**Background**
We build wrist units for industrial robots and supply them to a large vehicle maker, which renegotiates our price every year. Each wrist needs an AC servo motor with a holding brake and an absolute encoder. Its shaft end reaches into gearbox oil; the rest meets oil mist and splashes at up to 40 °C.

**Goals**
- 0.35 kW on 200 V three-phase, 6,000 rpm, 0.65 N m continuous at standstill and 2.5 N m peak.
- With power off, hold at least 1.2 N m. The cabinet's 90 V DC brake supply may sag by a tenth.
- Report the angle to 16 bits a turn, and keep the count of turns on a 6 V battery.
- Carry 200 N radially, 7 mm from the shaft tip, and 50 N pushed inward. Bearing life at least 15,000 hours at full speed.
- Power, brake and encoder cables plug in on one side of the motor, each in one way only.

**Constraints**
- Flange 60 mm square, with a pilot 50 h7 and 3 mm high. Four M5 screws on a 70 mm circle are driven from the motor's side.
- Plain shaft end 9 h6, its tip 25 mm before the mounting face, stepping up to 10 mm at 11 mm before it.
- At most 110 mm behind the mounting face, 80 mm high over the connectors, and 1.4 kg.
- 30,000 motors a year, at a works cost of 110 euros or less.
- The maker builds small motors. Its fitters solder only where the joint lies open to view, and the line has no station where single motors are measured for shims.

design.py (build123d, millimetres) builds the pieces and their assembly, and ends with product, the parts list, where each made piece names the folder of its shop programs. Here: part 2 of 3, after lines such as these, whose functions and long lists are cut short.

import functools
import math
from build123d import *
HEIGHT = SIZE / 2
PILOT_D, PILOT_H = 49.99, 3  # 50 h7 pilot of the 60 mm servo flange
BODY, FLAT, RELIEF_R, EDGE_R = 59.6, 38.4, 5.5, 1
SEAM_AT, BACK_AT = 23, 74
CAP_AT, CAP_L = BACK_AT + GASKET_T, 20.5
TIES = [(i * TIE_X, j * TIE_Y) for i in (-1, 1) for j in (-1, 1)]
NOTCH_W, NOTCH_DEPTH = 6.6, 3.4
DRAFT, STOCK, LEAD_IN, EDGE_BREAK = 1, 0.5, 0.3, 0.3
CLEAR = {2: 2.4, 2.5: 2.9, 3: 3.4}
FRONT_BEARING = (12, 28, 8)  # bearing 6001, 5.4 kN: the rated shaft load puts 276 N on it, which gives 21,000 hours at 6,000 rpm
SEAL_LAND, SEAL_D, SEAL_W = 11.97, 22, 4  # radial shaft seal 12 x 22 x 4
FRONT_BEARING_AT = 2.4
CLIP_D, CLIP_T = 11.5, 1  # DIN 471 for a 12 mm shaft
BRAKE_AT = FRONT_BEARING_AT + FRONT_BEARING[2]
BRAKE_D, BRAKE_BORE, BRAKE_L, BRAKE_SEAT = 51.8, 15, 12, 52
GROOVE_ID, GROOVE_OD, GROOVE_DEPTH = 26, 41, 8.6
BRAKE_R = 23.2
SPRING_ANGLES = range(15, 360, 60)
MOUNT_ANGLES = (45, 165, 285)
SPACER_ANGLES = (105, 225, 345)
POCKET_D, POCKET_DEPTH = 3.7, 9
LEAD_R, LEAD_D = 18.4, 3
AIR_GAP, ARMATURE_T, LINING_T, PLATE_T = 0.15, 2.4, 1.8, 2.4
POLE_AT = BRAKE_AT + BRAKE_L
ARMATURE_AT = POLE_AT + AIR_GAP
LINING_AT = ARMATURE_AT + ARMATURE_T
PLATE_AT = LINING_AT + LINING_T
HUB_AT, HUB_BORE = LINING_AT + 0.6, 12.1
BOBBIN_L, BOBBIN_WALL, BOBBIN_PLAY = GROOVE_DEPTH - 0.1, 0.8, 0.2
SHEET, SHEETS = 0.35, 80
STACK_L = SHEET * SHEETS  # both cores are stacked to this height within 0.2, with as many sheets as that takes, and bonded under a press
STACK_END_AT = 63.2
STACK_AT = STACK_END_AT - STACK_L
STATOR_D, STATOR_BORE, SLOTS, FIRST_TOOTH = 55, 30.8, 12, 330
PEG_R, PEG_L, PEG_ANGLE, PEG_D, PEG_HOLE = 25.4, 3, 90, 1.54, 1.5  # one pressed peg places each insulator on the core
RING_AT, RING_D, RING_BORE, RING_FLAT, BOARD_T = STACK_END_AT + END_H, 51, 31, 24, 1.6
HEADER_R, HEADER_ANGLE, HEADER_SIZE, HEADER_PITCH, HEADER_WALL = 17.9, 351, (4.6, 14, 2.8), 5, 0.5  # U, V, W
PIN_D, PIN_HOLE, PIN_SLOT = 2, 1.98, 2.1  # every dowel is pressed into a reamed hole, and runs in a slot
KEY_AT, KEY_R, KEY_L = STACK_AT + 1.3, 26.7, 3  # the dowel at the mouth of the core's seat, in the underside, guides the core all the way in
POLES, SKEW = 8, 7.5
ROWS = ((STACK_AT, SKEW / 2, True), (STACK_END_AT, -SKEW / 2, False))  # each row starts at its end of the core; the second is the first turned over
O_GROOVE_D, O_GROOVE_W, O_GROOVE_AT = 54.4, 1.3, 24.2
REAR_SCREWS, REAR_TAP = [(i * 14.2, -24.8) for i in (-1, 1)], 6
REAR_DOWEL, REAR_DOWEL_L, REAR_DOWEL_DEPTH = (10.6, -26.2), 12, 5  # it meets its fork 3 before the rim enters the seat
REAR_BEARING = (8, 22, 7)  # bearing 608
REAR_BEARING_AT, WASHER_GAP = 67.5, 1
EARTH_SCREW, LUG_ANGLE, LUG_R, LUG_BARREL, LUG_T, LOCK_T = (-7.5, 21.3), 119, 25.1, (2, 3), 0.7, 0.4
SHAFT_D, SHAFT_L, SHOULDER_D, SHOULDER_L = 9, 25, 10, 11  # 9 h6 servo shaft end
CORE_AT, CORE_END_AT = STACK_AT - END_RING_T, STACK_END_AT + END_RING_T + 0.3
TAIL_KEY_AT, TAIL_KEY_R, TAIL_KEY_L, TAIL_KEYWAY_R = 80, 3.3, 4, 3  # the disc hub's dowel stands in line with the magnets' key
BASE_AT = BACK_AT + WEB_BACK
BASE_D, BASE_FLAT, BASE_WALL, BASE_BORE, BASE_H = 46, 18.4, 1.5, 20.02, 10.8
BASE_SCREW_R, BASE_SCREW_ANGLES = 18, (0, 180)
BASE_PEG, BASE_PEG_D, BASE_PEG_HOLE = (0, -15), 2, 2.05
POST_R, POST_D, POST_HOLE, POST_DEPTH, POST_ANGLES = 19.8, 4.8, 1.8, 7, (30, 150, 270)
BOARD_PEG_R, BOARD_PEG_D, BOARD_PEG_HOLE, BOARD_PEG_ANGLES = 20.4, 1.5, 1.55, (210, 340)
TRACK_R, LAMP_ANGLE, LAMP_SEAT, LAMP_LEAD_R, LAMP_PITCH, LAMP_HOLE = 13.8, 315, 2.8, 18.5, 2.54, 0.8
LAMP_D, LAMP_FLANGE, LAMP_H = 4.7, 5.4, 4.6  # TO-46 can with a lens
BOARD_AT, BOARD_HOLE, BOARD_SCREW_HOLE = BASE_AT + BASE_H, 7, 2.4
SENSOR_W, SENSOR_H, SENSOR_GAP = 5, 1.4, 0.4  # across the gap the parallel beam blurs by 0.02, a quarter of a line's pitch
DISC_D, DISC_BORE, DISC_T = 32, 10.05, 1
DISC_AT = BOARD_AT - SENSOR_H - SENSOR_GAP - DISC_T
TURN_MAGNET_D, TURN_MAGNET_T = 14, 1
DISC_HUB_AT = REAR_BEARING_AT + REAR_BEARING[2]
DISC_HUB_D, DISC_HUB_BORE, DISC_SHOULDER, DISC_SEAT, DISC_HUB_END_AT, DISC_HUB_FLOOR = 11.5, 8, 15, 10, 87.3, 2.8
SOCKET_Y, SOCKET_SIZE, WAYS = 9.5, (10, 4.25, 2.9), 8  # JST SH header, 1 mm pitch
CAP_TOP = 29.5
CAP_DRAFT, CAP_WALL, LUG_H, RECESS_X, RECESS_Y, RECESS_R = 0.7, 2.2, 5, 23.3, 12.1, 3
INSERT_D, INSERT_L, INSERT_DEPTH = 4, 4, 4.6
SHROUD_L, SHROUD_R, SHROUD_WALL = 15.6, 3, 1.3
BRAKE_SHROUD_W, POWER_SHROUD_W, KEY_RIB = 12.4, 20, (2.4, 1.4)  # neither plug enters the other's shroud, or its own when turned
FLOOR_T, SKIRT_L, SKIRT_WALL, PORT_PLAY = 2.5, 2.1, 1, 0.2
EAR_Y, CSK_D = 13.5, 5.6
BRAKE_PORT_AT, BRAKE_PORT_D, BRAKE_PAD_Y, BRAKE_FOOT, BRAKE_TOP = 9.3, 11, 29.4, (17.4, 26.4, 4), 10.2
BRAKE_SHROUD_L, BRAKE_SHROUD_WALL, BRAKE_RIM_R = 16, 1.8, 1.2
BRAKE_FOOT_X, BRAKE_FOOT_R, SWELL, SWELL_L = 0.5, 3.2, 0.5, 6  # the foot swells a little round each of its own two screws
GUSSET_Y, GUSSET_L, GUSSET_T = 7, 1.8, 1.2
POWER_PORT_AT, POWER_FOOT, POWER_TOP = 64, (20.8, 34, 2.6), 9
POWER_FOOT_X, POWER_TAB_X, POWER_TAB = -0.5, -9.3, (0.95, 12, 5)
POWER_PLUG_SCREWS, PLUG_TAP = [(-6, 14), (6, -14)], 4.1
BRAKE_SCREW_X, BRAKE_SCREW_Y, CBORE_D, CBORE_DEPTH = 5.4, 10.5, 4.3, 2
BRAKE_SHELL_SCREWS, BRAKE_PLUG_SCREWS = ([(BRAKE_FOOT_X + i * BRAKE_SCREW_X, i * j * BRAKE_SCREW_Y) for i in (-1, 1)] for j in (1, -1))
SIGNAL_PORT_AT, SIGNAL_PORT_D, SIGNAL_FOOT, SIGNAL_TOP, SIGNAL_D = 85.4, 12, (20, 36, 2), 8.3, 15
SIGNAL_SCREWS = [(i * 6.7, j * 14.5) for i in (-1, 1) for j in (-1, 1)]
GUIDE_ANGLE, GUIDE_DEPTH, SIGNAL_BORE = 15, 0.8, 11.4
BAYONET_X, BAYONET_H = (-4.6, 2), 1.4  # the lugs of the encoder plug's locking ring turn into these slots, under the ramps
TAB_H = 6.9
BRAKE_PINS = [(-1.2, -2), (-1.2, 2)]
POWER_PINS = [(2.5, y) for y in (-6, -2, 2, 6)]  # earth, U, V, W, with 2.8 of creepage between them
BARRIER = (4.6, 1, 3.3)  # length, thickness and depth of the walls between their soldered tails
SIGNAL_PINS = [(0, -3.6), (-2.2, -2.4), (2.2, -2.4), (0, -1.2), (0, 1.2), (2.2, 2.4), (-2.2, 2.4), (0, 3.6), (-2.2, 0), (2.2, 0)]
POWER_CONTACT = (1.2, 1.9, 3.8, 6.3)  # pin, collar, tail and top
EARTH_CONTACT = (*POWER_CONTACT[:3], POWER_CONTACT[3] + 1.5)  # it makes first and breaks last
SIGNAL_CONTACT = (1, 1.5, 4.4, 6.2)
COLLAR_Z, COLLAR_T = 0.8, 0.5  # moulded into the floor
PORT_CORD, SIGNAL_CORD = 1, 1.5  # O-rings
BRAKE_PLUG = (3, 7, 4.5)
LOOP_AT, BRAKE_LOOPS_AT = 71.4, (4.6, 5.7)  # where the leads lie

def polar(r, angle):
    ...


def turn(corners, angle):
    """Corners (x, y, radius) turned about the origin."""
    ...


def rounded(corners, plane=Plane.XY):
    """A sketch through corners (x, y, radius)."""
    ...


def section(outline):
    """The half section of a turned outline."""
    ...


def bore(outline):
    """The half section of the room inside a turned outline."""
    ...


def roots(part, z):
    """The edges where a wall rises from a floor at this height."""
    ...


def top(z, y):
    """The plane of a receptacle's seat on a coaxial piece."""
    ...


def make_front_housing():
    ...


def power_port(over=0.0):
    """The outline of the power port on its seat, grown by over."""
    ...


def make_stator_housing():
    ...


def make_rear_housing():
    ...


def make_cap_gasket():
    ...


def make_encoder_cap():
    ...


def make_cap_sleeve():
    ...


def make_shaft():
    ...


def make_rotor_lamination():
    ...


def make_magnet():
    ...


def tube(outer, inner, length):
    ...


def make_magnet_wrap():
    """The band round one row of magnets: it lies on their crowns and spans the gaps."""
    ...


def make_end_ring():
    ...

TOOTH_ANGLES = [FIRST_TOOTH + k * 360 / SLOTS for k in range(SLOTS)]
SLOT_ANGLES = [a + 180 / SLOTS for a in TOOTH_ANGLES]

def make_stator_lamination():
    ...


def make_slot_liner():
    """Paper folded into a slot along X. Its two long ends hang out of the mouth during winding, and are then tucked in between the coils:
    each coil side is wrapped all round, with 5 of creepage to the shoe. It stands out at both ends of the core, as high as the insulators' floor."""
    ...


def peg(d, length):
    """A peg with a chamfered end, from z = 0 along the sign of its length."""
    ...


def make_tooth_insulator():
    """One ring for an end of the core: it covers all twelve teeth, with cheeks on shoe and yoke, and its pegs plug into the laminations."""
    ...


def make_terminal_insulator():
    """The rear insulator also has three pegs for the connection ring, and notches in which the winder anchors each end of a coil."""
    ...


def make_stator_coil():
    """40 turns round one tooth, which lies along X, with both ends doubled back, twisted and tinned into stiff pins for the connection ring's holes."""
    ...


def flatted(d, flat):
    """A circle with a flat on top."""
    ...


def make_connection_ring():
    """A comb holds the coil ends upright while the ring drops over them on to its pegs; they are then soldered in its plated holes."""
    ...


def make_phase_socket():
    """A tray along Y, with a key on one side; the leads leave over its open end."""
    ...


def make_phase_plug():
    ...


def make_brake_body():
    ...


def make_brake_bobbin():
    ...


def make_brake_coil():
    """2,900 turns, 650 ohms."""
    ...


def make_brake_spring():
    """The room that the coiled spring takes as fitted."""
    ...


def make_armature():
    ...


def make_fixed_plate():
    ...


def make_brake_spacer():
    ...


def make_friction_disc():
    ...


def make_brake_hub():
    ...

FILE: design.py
# Encoder


def make_encoder_base():
    lamp = Rot(0, 0, LAMP_ANGLE) * Pos(TRACK_R, 0)
    board_pegs = [polar(BOARD_PEG_R, a) for a in BOARD_PEG_ANGLES]
    board_peg, base_peg = peg(BOARD_PEG_D, BOARD_T + 0.5), peg(BASE_PEG_D, -2.5)
    with BuildPart() as part:
        extrude(flatted(BASE_D, BASE_FLAT), BASE_H, taper=CAP_DRAFT)
        extrude(Pos(0, 0, BASE_H) * flatted(BASE_D - 2 * BASE_WALL, BASE_FLAT - BASE_WALL), BASE_WALL - BASE_H, taper=CAP_DRAFT, mode=Mode.SUBTRACT)
        with BuildSketch(Plane.XY.offset(BASE_WALL)):
            with Locations([polar(POST_R, a) for a in POST_ANGLES]):
                Circle(POST_D / 2)
            with Locations(board_pegs):
                Circle(BOARD_PEG_D)
        extrude(amount=BASE_H - BASE_WALL, taper=CAP_DRAFT)
        fillet(roots(part.part, BASE_WALL), 0.5)
        with Locations([(*polar(POST_R, a), BASE_H - POST_DEPTH) for a in POST_ANGLES]):
            Cone(POST_HOLE / 2 - 0.07, POST_HOLE / 2, POST_DEPTH, align=(Align.CENTER, Align.CENTER, Align.MIN), mode=Mode.SUBTRACT)
        # Two pegs place the board with its sensor over the track, and one clocks the base on its pilot
        with Locations([(x, y, BASE_H) for x, y in board_pegs]):
            add(board_peg)
        with Locations(BASE_PEG):
            add(base_peg)
        # The lamp's socket is open outward for its leads
        with BuildSketch(Plane.XY.offset(BASE_WALL)):
            with Locations(lamp):
                Circle(LAMP_FLANGE / 2 + 1)
        extrude(amount=3, taper=DRAFT)
        with BuildSketch(Plane.XY.offset(LAMP_SEAT)):
            with Locations(lamp):
                Circle(LAMP_FLANGE / 2 + 0.05)
        extrude(amount=3, taper=-DRAFT, mode=Mode.SUBTRACT)
        with BuildSketch(Plane.XY.offset(BASE_WALL)):
            with Locations(lamp * Pos(1.75, 0)):
                Rectangle(4.5, LAMP_PITCH + 0.7)
        extrude(amount=4, taper=-DRAFT, mode=Mode.SUBTRACT)
        with BuildSketch():
            Circle(BASE_BORE / 2)
            with Locations([polar(BASE_SCREW_R, a) for a in BASE_SCREW_ANGLES]):
                Circle(CLEAR[2.5] / 2)
        extrude(amount=BASE_WALL, mode=Mode.SUBTRACT)
    return part.part


DISC_HUB_L, DISC_FACE = DISC_HUB_END_AT - DISC_HUB_AT, DISC_AT - DISC_HUB_AT
DISC_HUB_NOSE = [(DISC_HUB_D - 0.4, 0), (DISC_HUB_D, 0.2), (DISC_HUB_D, 0.8), (DISC_SHOULDER, 1.8), (DISC_SHOULDER, DISC_FACE)]
DISC_HUB_BACK = [(DISC_SEAT - 0.6, DISC_HUB_L), (DISC_SEAT, DISC_HUB_L - LEAD_IN), (DISC_SEAT, DISC_FACE)]
DISC_HUB_INSIDE = [(DISC_HUB_BORE + 0.6, 0), (DISC_HUB_BORE, LEAD_IN), (DISC_HUB_BORE, DISC_HUB_L - DISC_HUB_FLOOR), (CLEAR[3], DISC_HUB_L - DISC_HUB_FLOOR), (CLEAR[3], DISC_HUB_L)]


def make_disc_hub():
    with BuildPart() as part:
        revolve(section(DISC_HUB_NOSE + DISC_HUB_BACK[::-1] + DISC_HUB_INSIDE[::-1]), Axis.Z)
        with BuildSketch(top(TAIL_KEY_AT - DISC_HUB_AT, 0)):
            Circle(PIN_HOLE / 2)
        extrude(amount=DISC_SHOULDER, mode=Mode.SUBTRACT)
    return part.part


def make_code_disc():
    return tube(DISC_D, DISC_BORE, DISC_T)


def make_turn_magnet():
    """Magnetised across its diameter; two switches on the board count its turns."""
    return tube(TURN_MAGNET_D, DISC_BORE, TURN_MAGNET_T)


LAMP_LEADS = [c[:2] for c in turn([(LAMP_LEAD_R, -LAMP_PITCH / 2, 0), (LAMP_LEAD_R, LAMP_PITCH / 2, 0)], LAMP_ANGLE)]


def make_lamp():
    """An infrared diode whose lens makes a parallel beam as wide as the sensor's tracks; its leads are bent round the disc's rim and up to the board."""
    out, end = LAMP_LEAD_R - TRACK_R, BASE_H + BOARD_T + 0.6 - LAMP_SEAT
    with BuildPart() as part:
        revolve(bore([(LAMP_FLANGE, 0), (LAMP_FLANGE, 0.4), (LAMP_D, 0.4), (LAMP_D, LAMP_H)]), Axis.Z)
        fillet(part.edges().group_by(Axis.Z)[-1], 1.5)
        for y in (-LAMP_PITCH / 2, LAMP_PITCH / 2):
            with BuildSketch(Plane.XZ.offset(y)):
                Polygon((-0.2, 0.5), (-0.2, -1), (out + 0.2, -1), (out + 0.2, end), (out - 0.2, end), (out - 0.2, -0.6), (0.2, -0.6), (0.2, 0.5), align=None)
            extrude(amount=0.2, both=True)
    return part.part


def make_encoder_board():
    with BuildPart() as part:
        with BuildSketch():
            add(flatted(BASE_D, BASE_FLAT))
            Circle(BOARD_HOLE / 2, mode=Mode.SUBTRACT)
            with Locations([polar(POST_R, a) for a in POST_ANGLES]):
                Circle(BOARD_SCREW_HOLE / 2, mode=Mode.SUBTRACT)
            with Locations([polar(BOARD_PEG_R, a) for a in BOARD_PEG_ANGLES]):
                Circle(BOARD_PEG_HOLE / 2, mode=Mode.SUBTRACT)
            with Locations(LAMP_LEADS):
                Circle(LAMP_HOLE / 2, mode=Mode.SUBTRACT)
        extrude(amount=BOARD_T)
    return part.part


def make_light_sensor():
    with BuildPart() as part:
        Box(SENSOR_W, SENSOR_W, SENSOR_H, align=(Align.CENTER, Align.CENTER, Align.MAX))
    return part.part


def make_harness_socket():
    w, deep, high = SOCKET_SIZE
    with BuildPart() as part:
        Box(w, deep, high, align=(Align.CENTER, Align.CENTER, Align.MIN))
        with Locations((0, deep / 2, high / 2)):
            Box(w - 1.2, 3, high - 0.9, align=(Align.CENTER, Align.MAX, Align.CENTER), mode=Mode.SUBTRACT)
    return part.part


def make_harness_plug():
    w, deep, high = SOCKET_SIZE
    with BuildPart() as part:
        Box(w - 1.16, 3, high - 0.9, align=(Align.CENTER, Align.MAX, Align.CENTER))
        Box(w, 2, high - 0.3, align=(Align.CENTER, Align.MIN, Align.CENTER))
    return part.part


# Receptacles


def groove_depth(cord):
    return 0.76 * cord


def contacts(pins, sizes):
    """The contacts of one receptacle, as they stand in its mould."""
    with BuildPart() as part:
        revolve(bore(contact_outline(*sizes)), Axis.Z)
    return [Pos(x, y, COLLAR_Z) * part.part for x, y in pins]


def port_details(port, pins, contact, cord):
    """The skirt that centres a shell in a round port, and the cuts: O-ring groove and the contacts' rooms."""
    d, inner, outer, depth = port - PORT_PLAY, port + 0.8, port + 0.8 + 2.8 * cord, groove_depth(cord)
    with BuildPart() as skirt:
        revolve(section([(d, 0), (d - 0.1, LEAD_IN - SKIRT_L), (d - 0.5, -SKIRT_L), (d - 2 * SKIRT_WALL + 0.1, -SKIRT_L), (d - 2 * SKIRT_WALL, 0)]), Axis.Z)
    with BuildPart() as cuts:
        revolve(section([(inner, 0), (outer, 0), (outer - 0.1, depth), (inner + 0.1, depth)]), Axis.Z)
        add(contacts(pins, contact))
    return skirt.part, cuts.part


def brake_foot_corners():
    """One short side of the foot, with the swell round its screw; the other is the same, turned round."""
    x, y = BRAKE_FOOT[0] / 2, BRAKE_FOOT[1] / 2
    side = [(-x, -y - SWELL, BRAKE_FOOT_R), (SWELL_L - x - 0.8, -y - SWELL, 2), (SWELL_L - x + 0.8, -y, 2), (x, -y, BRAKE_FOOT_R)]
    return [(BRAKE_FOOT_X + u, v, r) for u, v, r in side + turn(side, 180)]


def make_brake_shell():
    high, back, wall = BRAKE_FOOT[2], BRAKE_FOOT_X + BRAKE_FOOT[0] / 2, BRAKE_SHROUD_WALL
    skirt, cuts = port_details(BRAKE_PORT_D, BRAKE_PINS, POWER_CONTACT, PORT_CORD)
    screw_hole, plug_hole = counterbored_hole(high), plug_screw_hole(2, high)
    with BuildPart() as tab:  # the plug's guide tab
        with BuildSketch():
            with Locations((BRAKE_SHROUD_L / 2 + 0.6, 0)):
                Rectangle(3.4, 2.4)
        extrude(amount=TAB_H, taper=DRAFT)
        fillet(tab.edges().group_by(Axis.Z)[-1].sort_by(Axis.X)[-1], 0.5)
    with BuildPart() as part:
        extrude(rounded(brake_foot_corners()), high, taper=DRAFT)
        with BuildSketch(Plane.XY.offset(high)):
            RectangleRounded(BRAKE_SHROUD_L, BRAKE_SHROUD_W, SHROUD_R)
        extrude(amount=BRAKE_TOP - high, taper=CAP_DRAFT)
        fillet(part.edges().group_by(Axis.Z)[-1], BRAKE_RIM_R)
        add(tab.part)
        # A gusset on each side of the tab
        for y in (-GUSSET_Y, GUSSET_Y):
            with BuildSketch(Plane.XZ.offset(y)):
                Polygon((back - 1, 0), (back + GUSSET_L + 0.1, 0), (back + GUSSET_L, high - GUSSET_L - 0.2), (back - 0.2, high), (back - 1, high), align=None)
            extrude(amount=GUSSET_T / 2, both=True)
        with BuildSketch(Plane.XY.offset(BRAKE_TOP)):
            RectangleRounded(BRAKE_SHROUD_L - 2 * wall, BRAKE_SHROUD_W - 2 * wall, SHROUD_R - wall)
            with Locations((2, BRAKE_SHROUD_W / 2 - wall)):  # full-height key on a side wall
                Rectangle(*KEY_RIB, rotation=90, mode=Mode.SUBTRACT)
        extrude(amount=FLOOR_T - BRAKE_TOP, taper=CAP_DRAFT, mode=Mode.SUBTRACT)
        fillet(roots(part.part, FLOOR_T), 0.4)
        add(skirt)
        add(cuts, mode=Mode.SUBTRACT)
        with Locations(BRAKE_SHELL_SCREWS):
            add(screw_hole, mode=Mode.SUBTRACT)
        with Locations(BRAKE_PLUG_SCREWS):
            add(plug_hole, mode=Mode.SUBTRACT)
    return part.part


def make_brake_plug():
    """It pushes on to the contacts' tails inside the skirt, where its nose lets it enter in one way only."""
    wide, long, high = BRAKE_PLUG
    x = BRAKE_PINS[0][0]
    with BuildPart() as part:
        with BuildSketch():
            with Locations((x, 0)):
                SlotOverall(long, wide, rotation=90)
        extrude(amount=-high)
        with BuildSketch():
            with Locations((x + wide / 2 + 0.5, 0)):
                Rectangle(3, 1.2)
        extrude(amount=-SKIRT_L)
        with Locations(BRAKE_PINS):
            Hole(POWER_CONTACT[0] / 2 - 0.02, POWER_CONTACT[2] - COLLAR_Z + 0.3)
    return part.part


def plug_screw_hole(thread, high):
    """Lets a plug's screw through a foot to its thread in the housing."""
    with BuildPart() as hole:
        revolve(bore([(CLEAR[thread] - 0.1, 0), (CLEAR[thread], high - LEAD_IN), (CLEAR[thread] + 2 * LEAD_IN, high)]), Axis.Z)
    return hole.part


def counterbored_hole(high):
    """For an M2 socket screw, whose head lies flush with a foot of this height."""
    floor = high - CBORE_DEPTH
    with BuildPart() as hole:
        revolve(bore([(CLEAR[2], 0), (CLEAR[2] + 0.05, floor), (CBORE_D - 0.1, floor), (CBORE_D, high)]), Axis.Z)
    return hole.part


@functools.cache
def countersunk_hole(depth):
    """For an M2.5 countersunk screw, from z = 0 down."""
    with BuildPart() as hole:
        revolve(bore([(CSK_D, 0), (CLEAR[2.5], (CLEAR[2.5] - CSK_D) / 2), (CLEAR[2.5] - 0.1, -depth)]), Axis.Z)
    return hole.part


def power_contacts():
    return contacts(POWER_PINS[:1], EARTH_CONTACT) + contacts(POWER_PINS[1:], POWER_CONTACT)


def make_power_shell():
    length, width, high = POWER_FOOT
    pins = power_contacts()
    with BuildPart() as skirt:  # lines the port, with a wall between each two tails
        extrude(power_port(-PORT_PLAY / 2), -SKIRT_L, taper=2)
        extrude(power_port(-PORT_PLAY / 2 - SKIRT_WALL), -SKIRT_L, taper=-DRAFT, mode=Mode.SUBTRACT)
        with BuildSketch():
            with Locations([(a[0], (a[1] + b[1]) / 2) for a, b in zip(POWER_PINS, POWER_PINS[1:])]):
                Rectangle(*BARRIER[:2])
        extrude(amount=-BARRIER[2], taper=CAP_DRAFT)
    with BuildPart() as groove:  # for the O-ring
        extrude(power_port(0.4 + 1.4 * PORT_CORD), groove_depth(PORT_CORD), taper=3)
        extrude(power_port(0.4), groove_depth(PORT_CORD), taper=-3, mode=Mode.SUBTRACT)
    screw_hole, plug_hole = countersunk_hole(high), plug_screw_hole(2.5, high)
    with BuildPart() as part:
        with BuildSketch():
            with Locations((POWER_FOOT_X, 0)):
                RectangleRounded(length, width, 4)
        extrude(amount=high, taper=DRAFT)
        with BuildSketch(Plane.XY.offset(high)):
            RectangleRounded(SHROUD_L, POWER_SHROUD_W, SHROUD_R)
        extrude(amount=POWER_TOP - high, taper=CAP_DRAFT)
        fillet(part.edges().group_by(Axis.Z)[-1], 0.3)
        with BuildSketch(Plane.XY.offset(high)):
            with Locations((POWER_TAB_X, 0)):
                Rectangle(*POWER_TAB[:2])
        extrude(amount=POWER_TAB[2] - high, taper=CAP_DRAFT)
        with BuildSketch(Plane.XY.offset(POWER_TOP)):
            RectangleRounded(SHROUD_L - 2 * SHROUD_WALL, POWER_SHROUD_W - 2 * SHROUD_WALL, SHROUD_R - SHROUD_WALL)
            with Locations((SHROUD_L / 2 - SHROUD_WALL, 0)):  # full-height key on the rear wall
                Rectangle(*KEY_RIB, mode=Mode.SUBTRACT)
        extrude(amount=FLOOR_T - POWER_TOP, taper=CAP_DRAFT, mode=Mode.SUBTRACT)
        fillet(roots(part.part, FLOOR_T), 0.4)
        fillet(roots(part.part, high), 0.25)
        add(skirt.part)
        add([groove.part, *pins], mode=Mode.SUBTRACT)
        with Locations((0, -EAR_Y, high), (0, EAR_Y, high)):
            add(screw_hole, mode=Mode.SUBTRACT)
        with Locations(POWER_PLUG_SCREWS):
            add(plug_hole, mode=Mode.SUBTRACT)
    return part.part


def bayonet_slot():
    """The slot on the near side of the encoder receptacle, out to beyond its foot; the far one is the same, turned round."""
    with BuildPart() as slot:
        with BuildSketch(Plane.XY.offset(SIGNAL_FOOT[2])):
            with Locations((BAYONET_X[0], 0)):
                Rectangle(BAYONET_X[1] - BAYONET_X[0], SIGNAL_FOOT[1], align=(Align.MIN, Align.MAX))
            Circle(SIGNAL_D / 2 - GUIDE_DEPTH, mode=Mode.SUBTRACT)
        extrude(amount=BAYONET_H)
    return slot.part


def make_signal_shell():
    length, width, high = SIGNAL_FOOT
    skirt, cuts = port_details(SIGNAL_PORT_D, SIGNAL_PINS, SIGNAL_CONTACT, SIGNAL_CORD)
    inner, slot = SIGNAL_BORE, bayonet_slot()
    with BuildPart() as guides:  # two V-shaped ramps that lead the plug's lugs down to the bayonet slots
        with BuildSketch(Plane.XZ.rotated((0, 0, GUIDE_ANGLE))):
            Polygon((-1.2, high), (1.2, high), (4.4, SIGNAL_TOP), (-4.4, SIGNAL_TOP), align=None)
        extrude(amount=SIGNAL_D, both=True)
        revolve(bore([(SIGNAL_D - 2 * GUIDE_DEPTH, high), (SIGNAL_D - 2 * GUIDE_DEPTH - 0.15, SIGNAL_TOP)]), Axis.Z, mode=Mode.SUBTRACT)
    with BuildPart() as part:
        revolve(section([(inner - 0.15, high), (SIGNAL_D, high), (SIGNAL_D - 0.15, SIGNAL_TOP), (inner, SIGNAL_TOP)]), Axis.Z)
        add(guides.part, mode=Mode.SUBTRACT)
        with PolarLocations(0, 2):
            add(slot, mode=Mode.SUBTRACT)
        with BuildSketch():
            RectangleRounded(length, width, 2)
        extrude(amount=high, taper=DRAFT)
        with BuildSketch(Plane.XY.offset(high)):  # key
            with Locations((inner / 2, 0)):
                Rectangle(2, 1.4)
        extrude(amount=SIGNAL_TOP - high - 0.5, taper=CAP_DRAFT)
        add(skirt)
        add(cuts, mode=Mode.SUBTRACT)
        with BuildSketch():
            with Locations(SIGNAL_SCREWS):
                Circle(CLEAR[3] / 2)
        extrude(amount=high, mode=Mode.SUBTRACT)
    return part.part


def contact_outline(pin, collar, tail, tip):
    """A pin with a collar, whose underside is at z = 0."""
    return [(pin - 0.3, -tail), (pin, 0.3 - tail), (pin, 0), (collar, 0), (collar, COLLAR_T), (pin, COLLAR_T), (pin, tip - 0.4), (pin - 0.5, tip)]


def make_power_contact():
    with BuildPart() as part:
        revolve(bore(contact_outline(*POWER_CONTACT)), Axis.Z)
    return part.part


def make_earth_contact():
    with BuildPart() as part:
        revolve(bore(contact_outline(*EARTH_CONTACT)), Axis.Z)
    return part.part


def make_signal_contact():
    with BuildPart() as part:
        revolve(bore(contact_outline(*SIGNAL_CONTACT)), Axis.Z)
    return part.part


# Standard parts


def make_cap_screw(d, length):
    """ISO 4762."""
    head, key = {2: (3.8, 1.5), 2.5: (4.5, 2), 3: (5.5, 2.5)}[d]
    with BuildPart() as part:
        revolve(bore([(0.76 * d, -length), (d, 0.12 * d - length), (d, 0), (head, 0), (head, 0.9 * d), (head - 0.5, d)]), Axis.Z)
        with BuildSketch(Plane.XY.offset(d)):
            RegularPolygon(key / 2, 6, major_radius=False)
        extrude(amount=-0.55 * d, mode=Mode.SUBTRACT)
    return part.part


def make_countersunk_screw(length):
    """ISO 10642, M2.5."""
    with BuildPart() as part:
        revolve(bore([(2, -length), (2.5, 0.25 - length), (2.5, -1.55), (CSK_D, 0)]), Axis.Z)
        with BuildSketch():
            RegularPolygon(1.5 / 2, 6, major_radius=False)
        extrude(amount=-1.1, mode=Mode.SUBTRACT)
    return part.part


def make_pan_screw(d, length, head, high):
    """ISO 7045, or a pan-head tapping screw."""
    with BuildPart() as part:
        revolve(bore([(0.76 * d, -length), (d, 0.12 * d - length), (d, 0), (head, 0), (head, high)]), Axis.Z)
        fillet(part.edges().group_by(Axis.Z)[-1], 0.55 * high)
        with BuildSketch(Plane.XY.offset(high)):
            Rectangle(0.5 * head, 0.12 * head)
            Rectangle(0.12 * head, 0.5 * head)
        extrude(amount=-0.6 * high, mode=Mode.SUBTRACT)
    return part.part


def make_bearing_ring(sizes, outer):
    """The outer ring carries the row of balls and the shields; the inner one has its raceway."""
    d, outside, width = sizes
    race, ball = d + 0.32 * (outside - d), 0.14 * (outside - d)
    with BuildPart() as part:
        add(tube(outside, race + 0.4, width) if outer else tube(race, d, width))
        chamfer(part.edges().filter_by(GeomType.CIRCLE).filter_by(lambda e: abs(2 * e.radius - (outside if outer else d)) < 0.01), 0.3)
        with Locations((0, 0, width / 2)):
            Torus((d + outside) / 4, ball + 0.01 * (not outer), mode=Mode.ADD if outer else Mode.SUBTRACT)
    return part.part


def make_o_ring(inside, cord):
    with BuildPart() as part:
        Torus((inside + cord) / 2, cord / 2)
    return part.part


def make_power_o_ring():
    """As it lies in its groove round the power port."""
    path = power_port(0.4 + 0.7 * PORT_CORD).wire()
    with BuildPart() as part:
        with BuildSketch(Plane(path @ 0, z_dir=path % 0)):
            Circle(PORT_CORD / 2)
        sweep(path=path)
    return part.part


def make_shaft_seal():
    """Its open side, with the lip and the garter spring, is at z = 0 and faces the gearbox's oil."""
    with BuildPart() as part:
        revolve(section([(SEAL_D + 0.1, 0), (SEAL_D + 0.1, SEAL_W - 0.3), (SEAL_D - 0.3, SEAL_W), (SEAL_LAND + 1.4, SEAL_W), (SEAL_LAND - 0.1, 1.5), (SEAL_LAND - 0.1, 1.2), (SEAL_LAND + 1.4, 0.4),
                         (SEAL_LAND + 2.6, 0.4), (SEAL_LAND + 3, SEAL_W - 1), (SEAL_D - 2, SEAL_W - 1), (SEAL_D - 2, 0)]), Axis.Z)
        with Locations((0, 0, 1.4)):
            Torus(SEAL_LAND / 2 + 1.7, 0.6)
    return part.part


def make_retaining_ring():
    with BuildPart() as part:
        with BuildSketch():
            with Locations((0, -0.4)):
                Circle(7.15)
            with Locations((-1.9, 7.2), (1.9, 7.2)):
                Circle(1.55)
                Circle(0.85, mode=Mode.SUBTRACT)
            Circle(CLIP_D / 2, mode=Mode.SUBTRACT)
            with Locations((0, 7)):
                Rectangle(1, 6, mode=Mode.SUBTRACT)
        extrude(amount=CLIP_T)
    return part.part


def make_wave_washer():
    """Three waves, 1.8 high when free, and drawn 0.2 higher than their gap."""
    thick, rise, steps = 0.25, (WASHER_GAP + 0.2 - 0.25) / 2, 12
    with BuildPart() as part:
        for start in (0, 120, 240):
            for k in range(steps + 1):
                with BuildSketch(Plane.XZ.rotated((0, 0, start + 120 * k / steps))):
                    with Locations((9.6, rise * math.cos(2 * math.pi * k / steps))):
                        Rectangle(2.2, thick)
            loft(ruled=True)
    return part.part


def make_lock_washer():
    """Its teeth are pressed flat"""
    return tube(5.5, 2.7, LOCK_T)


def make_lead_sleeve():
    return tube(LEAD_D, LEAD_D - 0.8, BRAKE_L - GROOVE_DEPTH)


def make_dowel(length):
    with BuildPart() as part:
        revolve(bore([(PIN_D - 0.4, 0), (PIN_D, 0.2), (PIN_D, length - 0.2), (PIN_D - 0.4, length)]), Axis.Z)
    return part.part


def make_insert():
    return tube(INSERT_D, 3, -INSERT_L)


def make_earth_lug():
    """A right-angle ring terminal; its barrel reaches forward through the rear housing's rim."""
    (d, long), barrel = LUG_BARREL, Vector(polar(LUG_R, LUG_ANGLE)) - Vector(EARTH_SCREW)
    with BuildPart() as part:
        with BuildSketch():
            Circle(2.6)
            SlotCenterPoint(barrel / 2, barrel, d + 0.2)
            Circle(2.7 / 2, mode=Mode.SUBTRACT)
        extrude(amount=LUG_T)
        with BuildSketch():
            with Locations(barrel):
                Circle(d / 2)
        extrude(amount=-long)
    return part.part


def at(s, angle=0, r=0, back=True):
    """The place of a coaxial piece, s behind the mounting face, turned by angle and r off the axis; back=False turns it over."""
    return Location(Plane((s, 0, HEIGHT), x_dir=(0, 1, 0), z_dir=(1, 0, 0))) * Rot(0, 0, angle) * Pos(r, 0) * Rot(0, 0 if back else 180, 0)


def point(s, x=0, y=0):
    return [s, x, HEIGHT + y]


if __name__ == "__main__":
    brake_seat = Pos(*point(BRAKE_PORT_AT, 0, BRAKE_PAD_Y))
    power_seat = Pos(*point(POWER_PORT_AT, 0, BODY / 2))
    signal_seat = Pos(*point(SIGNAL_PORT_AT, 0, CAP_TOP))
    stator_sheet, rotor_sheet, magnet, end_ring = make_stator_lamination(), make_rotor_lamination(), make_magnet(), make_end_ring()
    coil, spring, spacer = make_stator_coil(), make_brake_spring(), make_brake_spacer()
    power_contact, signal_contact, insert = make_power_contact(), make_signal_contact(), make_insert()
    front_screw, cap_screw, brake_screw, rear_screw = make_cap_screw(3, 25), make_cap_screw(3, 12), make_cap_screw(2.5, 16), make_cap_screw(2.5, 8)
    plate_screw, brake_shell_screw, power_shell_screw = make_countersunk_screw(12), make_cap_screw(2, 5), make_countersunk_screw(6)
    signal_screw, base_screw, board_screw = make_pan_screw(3, 6, 5.6, 2.4), make_pan_screw(2.5, 5, 5, 2.1), make_pan_screw(2.2, 6.5, 4.2, 1.8)
    wrap, liner, sleeve = make_magnet_wrap(), make_slot_liner(), make_cap_sleeve()
    middle = STACK_AT + STACK_L / 2
    board_top = BOARD_AT + BOARD_T
    plug_y, plug_at = SOCKET_Y + SOCKET_SIZE[1] / 2, board_top + SOCKET_SIZE[2] / 2
    lug, header = at(BASE_AT) * Pos(EARTH_SCREW), at(RING_AT + BOARD_T, HEADER_ANGLE, HEADER_R)

    assembly = Compound(children=[
        at(0) * make_front_housing(),  # Front housing-1
        at(SEAM_AT) * make_stator_housing(),  # Stator housing-1
        at(BACK_AT) * make_rear_housing(),  # Rear housing-1
        at(BACK_AT - REAR_DOWEL_DEPTH) * Pos(REAR_DOWEL) * make_dowel(REAR_DOWEL_L),  # Rear dowel-1
        *[at(BASE_AT) * Pos(x, y) * rear_screw for x, y in REAR_SCREWS],  # Rear screw
        at(BACK_AT) * make_cap_gasket(),  # Cap gasket-1
        at(CAP_AT) * make_encoder_cap(),  # Encoder cap-1
        at(O_GROOVE_AT + O_GROOVE_W / 2) * make_o_ring(54, 1),  # Housing O-ring-1
        *[at(NOTCH_DEPTH, back=False) * Pos(x, y) * front_screw for x, y in TIES],  # Front screw
        *[at(BACK_AT) * Pos(x, y) * sleeve for x, y in TIES],  # Cap sleeve
        *[at(CAP_AT + LUG_H) * Pos(x, y) * cap_screw for x, y in TIES],  # Cap screw
        at(0) * make_shaft(),  # Shaft-1
        at(-PILOT_H) * make_shaft_seal(),  # Shaft seal-1
        at(FRONT_BEARING_AT - CLIP_T) * make_retaining_ring(),  # Retaining ring-1
        at(FRONT_BEARING_AT) * make_bearing_ring(FRONT_BEARING, False),  # Front bearing inner ring-1
        at(FRONT_BEARING_AT) * make_bearing_ring(FRONT_BEARING, True),  # Front bearing outer ring-1
        at(REAR_BEARING_AT) * make_bearing_ring(REAR_BEARING, False),  # Rear bearing inner ring-1
        at(REAR_BEARING_AT) * make_bearing_ring(REAR_BEARING, True),  # Rear bearing outer ring-1
        at(DISC_HUB_AT + WASHER_GAP / 2) * make_wave_washer(),  # Wave washer-1

        *[(at(STACK_AT + k * SHEET) if k < SHEETS / 2 else at(STACK_AT + (k + 1) * SHEET, back=False)) * rotor_sheet for k in range(SHEETS)],  # Rotor lamination
        *[at(s, k * 360 / POLES + skew, back=back) * magnet for s, skew, back in ROWS for k in range(POLES)],  # Magnet
        *[at(s, skew, back=back) * wrap for s, skew, back in ROWS],  # Magnet wrap
        *[at(s) * end_ring for s in (CORE_AT, STACK_END_AT)],  # End ring
        *[at(STACK_AT + k * SHEET) * stator_sheet for k in range(SHEETS)],  # Stator lamination
        Pos(*point(KEY_AT, 0, -KEY_R - KEY_L)) * make_dowel(KEY_L),  # Stator dowel-1
        *[at(middle, a) * liner for a in SLOT_ANGLES],  # Slot liner
        at(STACK_AT, back=False) * make_tooth_insulator(),  # Tooth insulator-1
        at(STACK_END_AT) * make_terminal_insulator(),  # Terminal insulator-1
        *[at(middle, a) * coil for a in TOOTH_ANGLES],  # Stator coil
        at(RING_AT) * make_connection_ring(),  # Connection ring-1
        header * make_phase_socket(),  # Phase socket-1
        header * Pos(0, 0, HEADER_WALL) * make_phase_plug(),  # Phase plug-1
        lug * make_earth_lug(),  # Earth lug-1
        lug * Pos(0, 0, LUG_T) * make_lock_washer(),  # Lock washer-1
        lug * Pos(0, 0, LUG_T + LOCK_T) * make_pan_screw(2.5, 4, 5, 2.1),  # Earth screw-1
        at(BRAKE_AT) * make_brake_body(),  # Brake body-1
        at(BRAKE_AT, 90, LEAD_R) * make_lead_sleeve(),  # Lead sleeve-1
        at(POLE_AT - GROOVE_DEPTH) * make_brake_bobbin(),  # Brake bobbin-1
        at(POLE_AT - GROOVE_DEPTH) * make_brake_coil(),  # Brake coil-1
        *[at(POLE_AT - POCKET_DEPTH, a, BRAKE_R) * spring for a in SPRING_ANGLES],  # Brake spring
        *[at(POLE_AT, a, BRAKE_R) * spacer for a in SPACER_ANGLES],  # Brake spacer
        at(ARMATURE_AT) * make_armature(),  # Armature-1
        at(LINING_AT) * make_friction_disc(),  # Friction disc-1
        at(HUB_AT) * make_brake_hub(),  # Brake hub-1
        at(PLATE_AT) * make_fixed_plate(),  # Fixed plate-1
        *[at(PLATE_AT + PLATE_T, a, BRAKE_R) * plate_screw for a in SPACER_ANGLES],  # Plate screw
        *[at(POLE_AT, a, BRAKE_R) * brake_screw for a in MOUNT_ANGLES],  # Brake screw
        at(BASE_AT) * make_encoder_base(),  # Encoder base-1
        *[at(BASE_AT + BASE_WALL, a, BASE_SCREW_R) * base_screw for a in BASE_SCREW_ANGLES],  # Base screw
        at(BASE_AT + LAMP_SEAT, LAMP_ANGLE, TRACK_R) * make_lamp(),  # Lamp-1
        at(DISC_HUB_AT) * make_disc_hub(),  # Disc hub-1
        Pos(*point(TAIL_KEY_AT, 0, TAIL_KEY_R)) * make_dowel(TAIL_KEY_L),  # Hub dowel-1
        at(DISC_AT) * make_code_disc(),  # Code disc-1
        at(DISC_AT + DISC_T) * make_turn_magnet(),  # Turn magnet-1
        at(DISC_HUB_END_AT) * make_cap_screw(3, 8),  # Centre screw-1
        at(BOARD_AT) * make_encoder_board(),  # Encoder board-1
        at(BOARD_AT, LAMP_ANGLE, TRACK_R) * make_light_sensor(),  # Light sensor-1
        at(board_top) * Pos(0, SOCKET_Y) * make_harness_socket(),  # Harness socket-1
        at(plug_at) * Pos(0, plug_y) * make_harness_plug(),  # Harness plug-1
        *[at(board_top, a, POST_R) * board_screw for a in POST_ANGLES],  # Board screw
        brake_seat * make_brake_shell(),  # Brake receptacle-1
        brake_seat * make_brake_plug(),  # Brake plug-1
        power_seat * make_power_shell(),  # Power receptacle-1
        signal_seat * make_signal_shell(),  # Encoder receptacle-1
        brake_seat * Pos(0, 0, groove_depth(PORT_CORD) / 2) * make_o_ring(BRAKE_PORT_D + 1, PORT_CORD),  # Brake O-ring-1
        power_seat * Pos(0, 0, groove_depth(PORT_CORD) / 2) * make_power_o_ring(),  # Power O-ring-1
        signal_seat * Pos(0, 0, groove_depth(SIGNAL_CORD) / 2) * make_o_ring(SIGNAL_PORT_D + 1, SIGNAL_CORD),  # Encoder O-ring-1
        power_seat * Pos(*POWER_PINS[0], COLLAR_Z) * make_earth_contact(),  # Earth contact-1
        *[seat * Pos(x, y, COLLAR_Z) * power_contact for seat, pins in ((power_seat, POWER_PINS[1:]), (brake_seat, BRAKE_PINS)) for x, y in pins],  # Power contact
        *[signal_seat * Pos(x, y, COLLAR_Z) * signal_contact for x, y in SIGNAL_PINS],  # Signal contact
        *[brake_seat * Pos(x, y, BRAKE_FOOT[2] - CBORE_DEPTH) * brake_shell_screw for x, y in BRAKE_SHELL_SCREWS],  # Brake receptacle screw
        *[power_seat * Pos(0, y, POWER_FOOT[2]) * power_shell_screw for y in (-EAR_Y, EAR_Y)],  # Power receptacle screw
        *[signal_seat * Pos(x, y) * insert for x, y in SIGNAL_SCREWS],  # Insert
        *[signal_seat * Pos(x, y, SIGNAL_FOOT[2]) * signal_screw for x, y in SIGNAL_SCREWS],  # Encoder receptacle screw
    ])

    def copies(name, count, first=1):
        return [f"{name}-{k}" for k in range(first, first + count)]

    def put(names, way, travel):
        return {"put": [names] if isinstance(names, str) else names, "from": way, "travel": travel}

    def lead(d, colour, *stations):
        return {"d": d, "finish": f"{colour} plastic", "through": [["frame", point(*place), way] for place, way in stations]}

    FRONT, BACK, UP, DOWN = [-1, 0, 0], [1, 0, 0], [0, 0, 1], [0, 0, -1]
    stator_sheets, rotor_sheets = copies("Stator lamination", SHEETS), copies("Rotor lamination", SHEETS)
    coils, liners, magnets = copies("Stator coil", SLOTS), copies("Slot liner", SLOTS), copies("Magnet", 2 * POLES)
    insulators = ["Tooth insulator-1", "Terminal insulator-1"]
    power_pins, brake_pins = ["Earth contact-1", *copies("Power contact", 3)], copies("Power contact", 2, 4)
    power_tail, signal_tail = BODY / 2 + COLLAR_Z - POWER_CONTACT[2] + 0.3, CAP_TOP + COLLAR_Z - SIGNAL_CONTACT[2]

    def along(s, r, angle, sense):
        """A station on a circle round the axis; sense is +1 toward larger angles."""
        return (s, *polar(r, angle)), [0, *polar(1, angle + 90 * sense)]

    def power_lead(colour, pin, *stations):
        """From a contact's tail, over the connection ring's flat and down behind the ring."""
        x, y = pin
        return lead(1.1, colour, ((POWER_PORT_AT + x + POWER_CONTACT[0] / 2, y, power_tail), BACK), ((LOOP_AT, y, RING_FLAT - 1), DOWN), *stations)

    def phase_lead(colour, pin, lane):
        """Round the rear bearing's boss to the plug."""
        end = (header * Pos(lane, HEADER_SIZE[1] / 2 + HEADER_WALL)).position
        first = 72 - 3 * pin[1]
        return power_lead(colour, pin, along(LOOP_AT, HEADER_R + 0.6 + lane, first, -1), along(LOOP_AT, HEADER_R + 0.9 + lane, first / 2 + 8, -1),
                          ((LOOP_AT, end.Y, end.Z - HEIGHT), [0, *polar(1, HEADER_ANGLE - 90)]))

    def earth_lead(pin):
        """In a loop beside the rear bearing's boss, so that the lug hangs clear while the rear housing goes in, and into the lug's barrel."""
        bend, out = 3.5, [0, *polar(1, LUG_ANGLE)]
        end = BASE_AT - LUG_BARREL[1]
        return power_lead("green", pin, ((LOOP_AT, pin[1] + 2.6, 18.6), DOWN), ((LOOP_AT, pin[1] - 0.6, 15.4), [0, -1, 0]), ((end - bend, *polar(LUG_R - 5.5, LUG_ANGLE)), out),
                          ((end - bend, *polar(LUG_R - bend, LUG_ANGLE)), out), ((end, *polar(LUG_R, LUG_ANGLE)), BACK))

    def brake_lead(pin, s):
        """Out of the sleeve, in a hairpin through the pocket under the port, and up into its plug."""
        x, y = pin
        return lead(0.9, "yellow", ((POLE_AT - GROOVE_DEPTH + BOBBIN_WALL, y / 4, LEAD_R + 0.2), FRONT), ((BRAKE_AT, y / 4, LEAD_R + 0.2), FRONT), along(s, 18, 79, -1), along(s, 18, 66, -1),
                    ((s + 1.5, *polar(20.2, 58.5)), [0.7, *polar(1, 58.5)]), along(s + 3, 22.4, 66, 1), along(s + 3, 22.4, 83 - 2.5 * y, 1), ((BRAKE_PORT_AT + x, y, BRAKE_PAD_Y - BRAKE_PLUG[2]), UP))

    def harness_lead(colour, pin, lane):
        """Out of the plug, in a hairpin over the encoder's base, and up to its contact."""
        x, y = pin
        bend, low, turn_at = 2, BASE_FLAT + 1.5, BASE_AT + 3.5
        return lead(0.6, colour, ((plug_at, lane, plug_y + 2), UP), ((plug_at, lane, low - bend), UP), ((plug_at - bend, lane, low), FRONT), ((turn_at, lane, low), FRONT), ((turn_at - bend, lane, low + bend), UP),
                    ((turn_at, lane, low + 2 * bend), BACK), ((SIGNAL_PORT_AT + x - bend, lane, low + 2 * bend), BACK), ((SIGNAL_PORT_AT + x, y, signal_tail), UP))

    def on(d, z):
        """A point of a coaxial piece, on this diameter."""
        return [d / 2, 0, z]

    def fit(d, z, size):
        return {"at": on(d, z), "size": size}

    def level(d, z, within):
        return {"at": on(d, z), "place": within}

    product = {
        "name": "AC servo motor with brake, 60 mm flange, 0.35 kW",
        "yearly": 30000,
        "pieces": {
            "Front housing": {"folder": "front_housing", "material": "aluminium A380", "finish": "black paint"},
            "Stator housing": {"folder": "stator_housing", "material": "aluminium 6063-T6", "finish": "black paint"},
            "Rear housing": {"folder": "rear_housing", "material": "aluminium A380", "finish": "aluminium"},
            "Cap gasket": {"folder": "cap_gasket", "material": "rubber NBR", "finish": "black rubber"},
            "Encoder cap": {"folder": "encoder_cap", "material": "PBT-GF30", "finish": "#f0303e plastic"},
            "Cap sleeve": {"folder": "cap_sleeve", "material": "stainless steel 303", "finish": "steel"},
            "Shaft": {"folder": "shaft", "material": "alloy steel 42CrMo4", "finish": "steel"},
            "Rotor lamination": {"folder": "rotor_lamination", "material": "electrical steel M270-35A", "finish": "steel"},
            "End ring": {"folder": "end_ring", "material": "brass C260", "finish": "brass"},
            "Stator lamination": {"folder": "stator_lamination", "material": "electrical steel M270-35A", "finish": "steel"},
            "Tooth insulator": {"folder": "tooth_insulator", "material": "PPS-GF40", "finish": "#b9a27a plastic"},
            "Terminal insulator": {"folder": "terminal_insulator", "material": "PPS-GF40", "finish": "#b9a27a plastic"},
            "Connection ring": {"folder": "connection_ring", "material": "FR4", "finish": "green plastic"},
            "Brake body": {"folder": "brake_body", "material": "sintered steel", "finish": "blackened steel"},  # soft-magnetic iron powder without carbon
            "Brake bobbin": {"folder": "brake_bobbin", "material": "PBT-GF30 V0", "finish": "#e6dfc8 plastic"},
            "Brake spring": {"folder": "brake_spring", "material": "spring steel", "finish": "steel"},
            "Brake spacer": {"folder": "brake_spacer", "material": "stainless steel 303", "finish": "steel"},
            "Armature": {"folder": "armature", "material": "mild steel S235", "finish": "nickel"},
            "Friction disc": {"folder": "friction_disc", "material": "bakelite", "finish": "#5a4632 plastic"},  # a filled phenolic friction lining
            "Brake hub": {"folder": "brake_hub", "material": "sintered steel", "finish": "steel"},
            "Fixed plate": {"folder": "fixed_plate", "material": "mild steel S235", "finish": "nickel"},
            "Encoder base": {"folder": "encoder_base", "material": "PPS-GF40", "finish": "black plastic"},
            "Disc hub": {"folder": "disc_hub", "material": "stainless steel 303", "finish": "steel"},
            "Encoder board": {"folder": "encoder_board", "material": "FR4", "finish": "green plastic"},
            "Brake receptacle": {"folder": "brake_receptacle", "material": "PBT-GF30 V0", "finish": "#5c616c plastic"},
            "Power receptacle": {"folder": "power_receptacle", "material": "PBT-GF30 V0", "finish": "black plastic"},
            "Encoder receptacle": {"folder": "encoder_receptacle", "material": "PBT-GF30", "finish": "#26262a plastic"},
            "Power contact": {"folder": "power_contact", "material": "brass C260", "finish": "gold"},
            "Earth contact": {"folder": "earth_contact", "material": "brass C260", "finish": "gold"},
            "Signal contact": {"folder": "signal_contact", "material": "brass C260", "finish": "gold"},
            "Slot liner": {"bought": "aramid insulating paper 0.2, class H", "material": "paper", "finish": "#efe6c8 plastic", "grams": 0.2},
            "Stator coil": {"bought": "enamelled copper wire 0.53, class F, 40 turns, impregnated", "material": "copper", "finish": "copper", "grams": 7},
            "Brake coil": {"bought": "enamelled copper wire 0.102 (AWG 38), 2900 turns, 90 V DC 12.5 W", "material": "copper", "finish": "copper", "grams": 23},
            "Magnet wrap": {"bought": "glass fibre and epoxy banding tape 0.2", "material": "glass fibre", "finish": "#c9b56a plastic", "grams": 0.5},
            "Magnet": {"bought": "NdFeB magnet segment N48SH 8.8 x 2.8 x 13.8", "material": "NdFeB", "finish": "nickel", "grams": 2.1},  # ground to order, as the code disc is patterned to order
            "Front bearing inner ring": {"bought": "BEARING 6001"},
            "Front bearing outer ring": {"bought": "BEARING 6001"},
            "Rear bearing inner ring": {"bought": "BEARING 608"},
            "Rear bearing outer ring": {"bought": "BEARING 608"},
            "Wave washer": {"bought": "bearing preload wave washer 17 x 21.4 x 0.25, free height 1.8, 30 N at 1", "material": "spring steel", "finish": "steel", "grams": 0.3, "flexible": True},
            "Retaining ring": {"bought": "retaining ring DIN 471 12 x 1", "material": "spring steel", "finish": "blackened steel", "grams": 0.5, "flexible": True},
            "Shaft seal": {"bought": "radial shaft seal 12 x 22 x 4 with garter spring, NBR", "material": "rubber NBR", "finish": "black rubber", "grams": 1.8},
            "Housing O-ring": {"bought": "ORING 54x1"},
            "Brake O-ring": {"bought": "ORING 12x1"},
            "Power O-ring": {"bought": "O-ring 16.5 x 1, NBR, in an oblong groove", "material": "rubber NBR", "finish": "black rubber", "grams": 0.05},
            "Encoder O-ring": {"bought": "ORING 13x1.5"},
            "Code disc": {"bought": "glass code disc 32 x 10 x 1, 16 bit absolute", "material": "glass", "finish": "clear", "grams": 1.8},
            "Turn magnet": {"bought": "bonded NdFeB ring magnet 14 x 10 x 1, two poles across", "material": "NdFeB", "finish": "black plastic", "grams": 0.45},
            "Lamp": {"bought": "infrared point-source LED with collimating lens, TO-46, 850 nm, 20 mA", "finish": "gold", "grams": 0.3},
            "Light sensor": {"bought": "opto encoder sensor chip, 16 bit, QFN 5 x 5", "finish": "black plastic", "grams": 0.08},
            "Harness socket": {"bought": "JST SM08B-SRSS-TB header", "finish": "#e6dfc8 plastic", "grams": 0.15},
            "Harness plug": {"bought": "JST SHR-08V-S-B plug", "finish": "white plastic", "grams": 0.12},
            "Phase socket": {"bought": "keyed low-profile header, 3 ways, 5 mm pitch, 300 V 15 A", "finish": "#e6dfc8 plastic", "grams": 0.4},
            "Phase plug": {"bought": "keyed low-profile crimp plug, 3 ways, 5 mm pitch, 300 V 15 A", "finish": "white plastic", "grams": 0.4},
            "Brake plug": {"bought": "keyed crimp plug for 1.2 pins, 2 ways, 4 mm pitch, 250 V 3 A", "finish": "white plastic", "grams": 0.2},
            "Earth lug": {"bought": "right-angle ring terminal M2.5, 0.5 mm2", "material": "copper", "finish": "tin", "grams": 0.2},
            "Lock washer": {"bought": "serrated lock washer DIN 6798 J 2.7", "material": "spring steel", "finish": "zinc steel", "grams": 0.05},
            "Lead sleeve": {"bought": "silicone insulating sleeve 3 x 2.2, as a grommet", "material": "silicone", "finish": "white rubber", "grams": 0.01},
            "Stator dowel": {"bought": "ISO2338 2x3"},
            "Rear dowel": {"bought": "ISO2338 2x12"},
            "Hub dowel": {"bought": "ISO2338 2x4"},
            # Every machine screw goes in with thread lock, but for the earth screw, which has its washer
            "Front screw": {"bought": "ISO4762 M3x25", "finish": "blackened steel"},
            "Cap screw": {"bought": "ISO4762 M3x12", "finish": "blackened steel"},
            "Brake screw": {"bought": "ISO4762 M2.5x16"},
            "Rear screw": {"bought": "ISO4762 M2.5x8"},
            "Plate screw": {"bought": "ISO10642 M2.5x12"},
            "Earth screw": {"bought": "ISO7045 M2.5x4"},
            "Base screw": {"bought": "ISO7045 M2.5x5"},
            "Centre screw": {"bought": "ISO4762 M3x8"},
            "Board screw": {"bought": "TAPPING 2.2x6.5"},
            "Brake receptacle screw": {"bought": "ISO4762 M2x5"},
            "Power receptacle screw": {"bought": "ISO10642 M2.5x6"},
            "Encoder receptacle screw": {"bought": "ISO7045 M3x6", "finish": "nickel"},
            "Insert": {"bought": "INSERT M3x4"},
        },
        "bodies": {
            "frame": ["Front housing-1"],
            "rotor": ["Shaft-1", "Retaining ring-1", "Front bearing inner ring-1", "Rear bearing inner ring-1", *rotor_sheets, *magnets, *copies("Magnet wrap", 2), *copies("End ring", 2),
                      "Brake hub-1", "Disc hub-1", "Hub dowel-1", "Code disc-1", "Turn magnet-1", "Centre screw-1",
                      "Friction disc-1"],  # it floats on the hub's teeth and finds the middle of the gap when the brake lifts
            "armature": ["Armature-1"],
        },
        "joins": [
            ["Rear housing-1", "Stator housing-1", "press"],  # shrunk in until its ears stop; the bare fit and two screws carry the earth
            *[[name, "Stator housing-1", "press"] for name in ("Stator dowel-1", "Rear dowel-1")],
            ["Front bearing outer ring-1", "Front housing-1", "glue"],  # retaining compound, against creep in the warm seat
            ["Shaft seal-1", "Front housing-1", "press"],
            *[[a, b, "glue"] for stack in (stator_sheets, rotor_sheets) for a, b in zip(stack, stack[1:])],  # bonding varnish
            *[[sheet, "Stator housing-1", "press"] for sheet in stator_sheets],
            *[[name, "Shaft-1", "glue"] for name in (*rotor_sheets, "Brake hub-1", "End ring-1", "End ring-2")],  # laminations and hub are keyed as well
            *[[name, sheet, "press"] for name, sheets in zip(insulators, (stator_sheets, stator_sheets[::-1])) for sheet in sheets[:int(PEG_L / SHEET) - 1]],  # each by its pressed peg, before winding
            *[[name, coils[k], "glue"] for k, name in enumerate(liners)],  # the impregnating resin bonds core, insulators, liners, coils and ring
            *[[name, other, "glue"] for name in coils for other in insulators],
            ["Connection ring-1", "Terminal insulator-1", "glue"],
            *[[name, "Connection ring-1", "solder"] for name in (*coils, "Phase socket-1")],
            *[[name, rotor_sheets[0 if k < POLES else -1], "glue"] for k, name in enumerate(magnets)],  # bonded to every lamination under it
            *[[f"Magnet wrap-{k // POLES + 1}", name, "glue"] for k, name in enumerate(magnets)],
            *[[name, "Shaft-1", "press"] for name in ("Front bearing inner ring-1", "Rear bearing inner ring-1")],
            ["Retaining ring-1", "Shaft-1", "snap"],
            *[[name, "Brake body-1", "glue"] for name in ("Brake bobbin-1", "Lead sleeve-1")],  # potted
            ["Brake coil-1", "Brake bobbin-1", "linked"],
            ["Hub dowel-1", "Disc hub-1", "press"],
            # The disc is glued with the hub already screwed on: while the shaft turns in its own bearings, the track is tapped true to 0.003 under a camera, and the glue is cured by light.
            # The test stand then stores in the encoder what is left of the error, and the angle of its zero against the magnets.
            *[[name, "Disc hub-1", "glue"] for name in ("Code disc-1", "Turn magnet-1")],
            ["Lamp-1", "Encoder base-1", "glue"],
            *[[name, "Encoder board-1", "solder"] for name in ("Lamp-1", "Light sensor-1", "Harness socket-1")],
            # Each inner plug has a friction lock, and is pulled by hand
            ["Harness plug-1", "Harness socket-1", "press"],
            ["Phase plug-1", "Phase socket-1", "press"],
            *[["Brake plug-1", name, "press"] for name in brake_pins],
            *[["Power receptacle-1", name, "overmould"] for name in power_pins],
            *[["Brake receptacle-1", name, "overmould"] for name in brake_pins],
            *[["Encoder cap-1", name, "overmould"] for name in copies("Cap sleeve", 4)],
            *[["Encoder receptacle-1", name, "overmould"] for name in copies("Signal contact", 10)],
            *[[name, "Encoder cap-1", "press"] for name in copies("Insert", 4)],  # knurled, and set with heat
        ],
        "joints": [
            {"name": "brake", "type": "slide", "on": "frame", "moves": "armature", "at": point(ARMATURE_AT), "axis": FRONT, "range": [0, AIR_GAP]},
            {"name": "shaft", "type": "hinge", "on": "frame", "moves": "rotor", "at": point(FRONT_BEARING_AT), "axis": BACK, "after": {"brake": AIR_GAP}},
        ],
        "stops": [
            {"joint": "brake", "at": 0, "between": ["Armature-1", "Friction disc-1"]},
            {"joint": "brake", "at": AIR_GAP, "between": ["Armature-1", "Brake body-1"]},
        ],
        # Six springs of 21 N press the disc's two faces; the brake holds its rated 1.2 N m with the weakest springs and a worn disc.
        # Hot and at 81 V, the coil lifts the strongest springs up to a gap of 0.24, which is the disc's wear limit.
        "springs": [{"copy": f"Brake spring-{k + 1}", "from": ["frame", point(POLE_AT - POCKET_DEPTH, *polar(BRAKE_R, a))], "to": ["armature", point(ARMATURE_AT, *polar(BRAKE_R, a))]}
                    for k, a in enumerate(SPRING_ANGLES)],
        # 160 turns a phase give, with warm magnets, 0.65 N m at 2.9 A and 2.5 N m at 12.5 A; 6,000 rpm is 400 Hz and 82 V induced.
        "drives": [
            {"joint": "shaft", "by": [stator_sheets[0], "Magnet-1"], "rated": 0.65, "peak": 2.5, "speed": 36000, "brake": True},
        ],
        "tools": [{"on": "Shaft-1", "at": point(7 - SHAFT_L), "payload_kg": 20}],  # the rated radial load of 200 N, as from a belt
        # Amplifier, fuses, overload trip, brake supply, battery and stop circuit are in the controller's cabinet; a stop takes away drive power and brake current.
        # Power, 200 V three-phase, 2.9 A steady and 12.5 A peak: power receptacle, three 0.34 mm2 leads, phase plug, connection ring (solid tracks of 0.31 mm2 or more), four coils a phase (0.22 mm2), star point.
        # Earth: the long contact, green lead, lug and a screw of its own in the rear housing.
        # Brake, 90 V DC, 0.14 A: brake receptacle, brake plug, two leads, brake coil.
        # Encoder, 5 V 0.1 A, and about 11 uA from the 6 V battery: encoder receptacle, eight leads (5 V, 0 V, battery, shield, data pair, request pair), plug, encoder board, lamp, sensor and turn switches.
        # The power and encoder leads are soldered to their receptacles and sleeved on the bench; in the motor they are only plugged, and the earth is screwed.
        "cables": [
            earth_lead(POWER_PINS[0]),
            *[phase_lead(*route) for route in zip(("red", "white", "black"), POWER_PINS[1:], (-1.2, 0, 1.2))],
            *[brake_lead(pin, s) for pin, s in zip(BRAKE_PINS, BRAKE_LOOPS_AT)],
            *[harness_lead(colour, SIGNAL_PINS[k], k - (WAYS - 1) / 2) for k, colour in enumerate(("red", "black", "orange", "green", "blue", "white", "brown", "grey"))],
        ],
        "order": [
            put("Stator housing-1", UP, 70),
            put("Stator dowel-1", DOWN, 6),
            put("Rear dowel-1", BACK, 8),
            {"group": "ring", "steps": [put("Connection ring-1", UP, 55), put("Phase socket-1", BACK, 5)]},
            {"group": "stator", "steps": [
                *[put(name, BACK, 5) for name in stator_sheets],
                put(liners, BACK, 35), put("Tooth insulator-1", FRONT, 8), put("Terminal insulator-1", BACK, 8),
                {"put": coils, "in_place": "wound"},
                put("@ring", BACK, 8)]},
            put("@stator", FRONT, 55),
            # The power leads go in through the port, and are plugged while the back is open
            {"group": "power plug", "steps": [put(power_pins, UP, 15), put("Power receptacle-1", UP, 15), put("Power O-ring-1", DOWN, 8)]},
            put("@power plug", UP, 10),
            put(copies("Power receptacle screw", 2), UP, 15),
            put("Phase plug-1", BACK, 15),
            {"group": "rear", "steps": [put("Rear housing-1", UP, 70), put("Wave washer-1", FRONT, 12)]},
            put("@rear", BACK, 16),
            put(copies("Rear screw", 2), BACK, 14),
            put("Earth lug-1", BACK, 12), put("Lock washer-1", BACK, 12), put("Earth screw-1", BACK, 15),
            {"group": "rotor", "steps": [
                put("Shaft-1", UP, 30), put("Brake hub-1", BACK, 62), put("End ring-1", BACK, 52),
                *[put(name, BACK, 50) for name in rotor_sheets],
                *[put(name, [0, *polar(1, k * 360 / POLES + (SKEW / 2 if k < POLES else 180 - SKEW / 2))], 10) for k, name in enumerate(magnets)],
                put("End ring-2", BACK, 24),
                *[{"put": [name], "in_place": "wound"} for name in copies("Magnet wrap", 2)],
                put(["Rear bearing inner ring-1", "Rear bearing outer ring-1"], BACK, 20)]},
            {"group": "winding", "steps": [put("Brake bobbin-1", UP, 50), {"put": ["Brake coil-1"], "in_place": "wound"}]},
            {"group": "magnet", "steps": [
                put("Brake body-1", UP, 60), put("Lead sleeve-1", FRONT, 6), put("@winding", BACK, 12), put(copies("Brake spring", 6), BACK, 12), put("Armature-1", BACK, 8), put(copies("Brake spacer", 3), BACK, 8)]},
            # The brake is built on the rotor: the loose disc goes on to the hub's teeth in full view, before the springs grip it and before any press fit
            {"group": "front", "steps": [
                put("@rotor", UP, 40), put("Fixed plate-1", FRONT, 56), put("Friction disc-1", FRONT, 56), put("@magnet", FRONT, 54), put(copies("Plate screw", 3), BACK, 60),
                put(["Front bearing inner ring-1", "Front bearing outer ring-1"], FRONT, 38), put("Retaining ring-1", FRONT, 32),
                put("Front housing-1", FRONT, 55), put(copies("Brake screw", 3), BACK, 75), put("Shaft seal-1", FRONT, 30), put("Housing O-ring-1", BACK, 62)]},
            put("@front", FRONT, 65),
            put(copies("Front screw", 4), FRONT, 32),
            # The brake's plug hangs out of the port on its leads' hairpin, and is pushed on to the tails there
            {"group": "brake plug", "steps": [put(brake_pins, UP, 15), put("Brake receptacle-1", UP, 15), put("Brake O-ring-1", DOWN, 8), put("Brake plug-1", DOWN, 8)]},
            put("@brake plug", UP, 10),
            put(copies("Brake receptacle screw", 2), UP, 16),
            put("Encoder base-1", BACK, 12),
            put(copies("Base screw", 2), BACK, 20),
            put("Lamp-1", BACK, 14),
            {"group": "hub", "steps": [put("Disc hub-1", UP, 20), put("Hub dowel-1", UP, 6)]},
            put("@hub", BACK, 20),
            put("Centre screw-1", BACK, 18),
            put("Code disc-1", BACK, 8),
            put("Turn magnet-1", BACK, 8),
            {"group": "board", "steps": [put("Encoder board-1", UP, 50), put("Light sensor-1", FRONT, 5), put("Harness socket-1", BACK, 5)]},
            put("@board", BACK, 8),
            put(copies("Board screw", 3), BACK, 12),
            put("Harness plug-1", UP, 15),
            {"group": "encoder plug", "steps": [put(copies("Signal contact", 10), UP, 15), put("Encoder receptacle-1", UP, 15), put("Encoder O-ring-1", DOWN, 8)]},
            {"group": "cap", "steps": [
                put(copies("Cap sleeve", 4), UP, 70), put("Encoder cap-1", BACK, 25), put(copies("Insert", 4), UP, 8), put("@encoder plug", UP, 10), put(copies("Encoder receptacle screw", 4), UP, 15),
                put("Cap gasket-1", FRONT, 5)]},
            put("@cap", BACK, 22),
            put(copies("Cap screw", 4), BACK, 30),
        ],
        "show": [
            {"move": {"brake": AIR_GAP}, "seconds": 0.5},
            {"move": {"shaft": 1080}, "seconds": 2.5},
            {"move": {"shaft": 990}, "seconds": 0.8},
            {"move": {"shaft": 0}, "seconds": 1.7},
            {"move": {"brake": 0}, "seconds": 0.5},
        ],
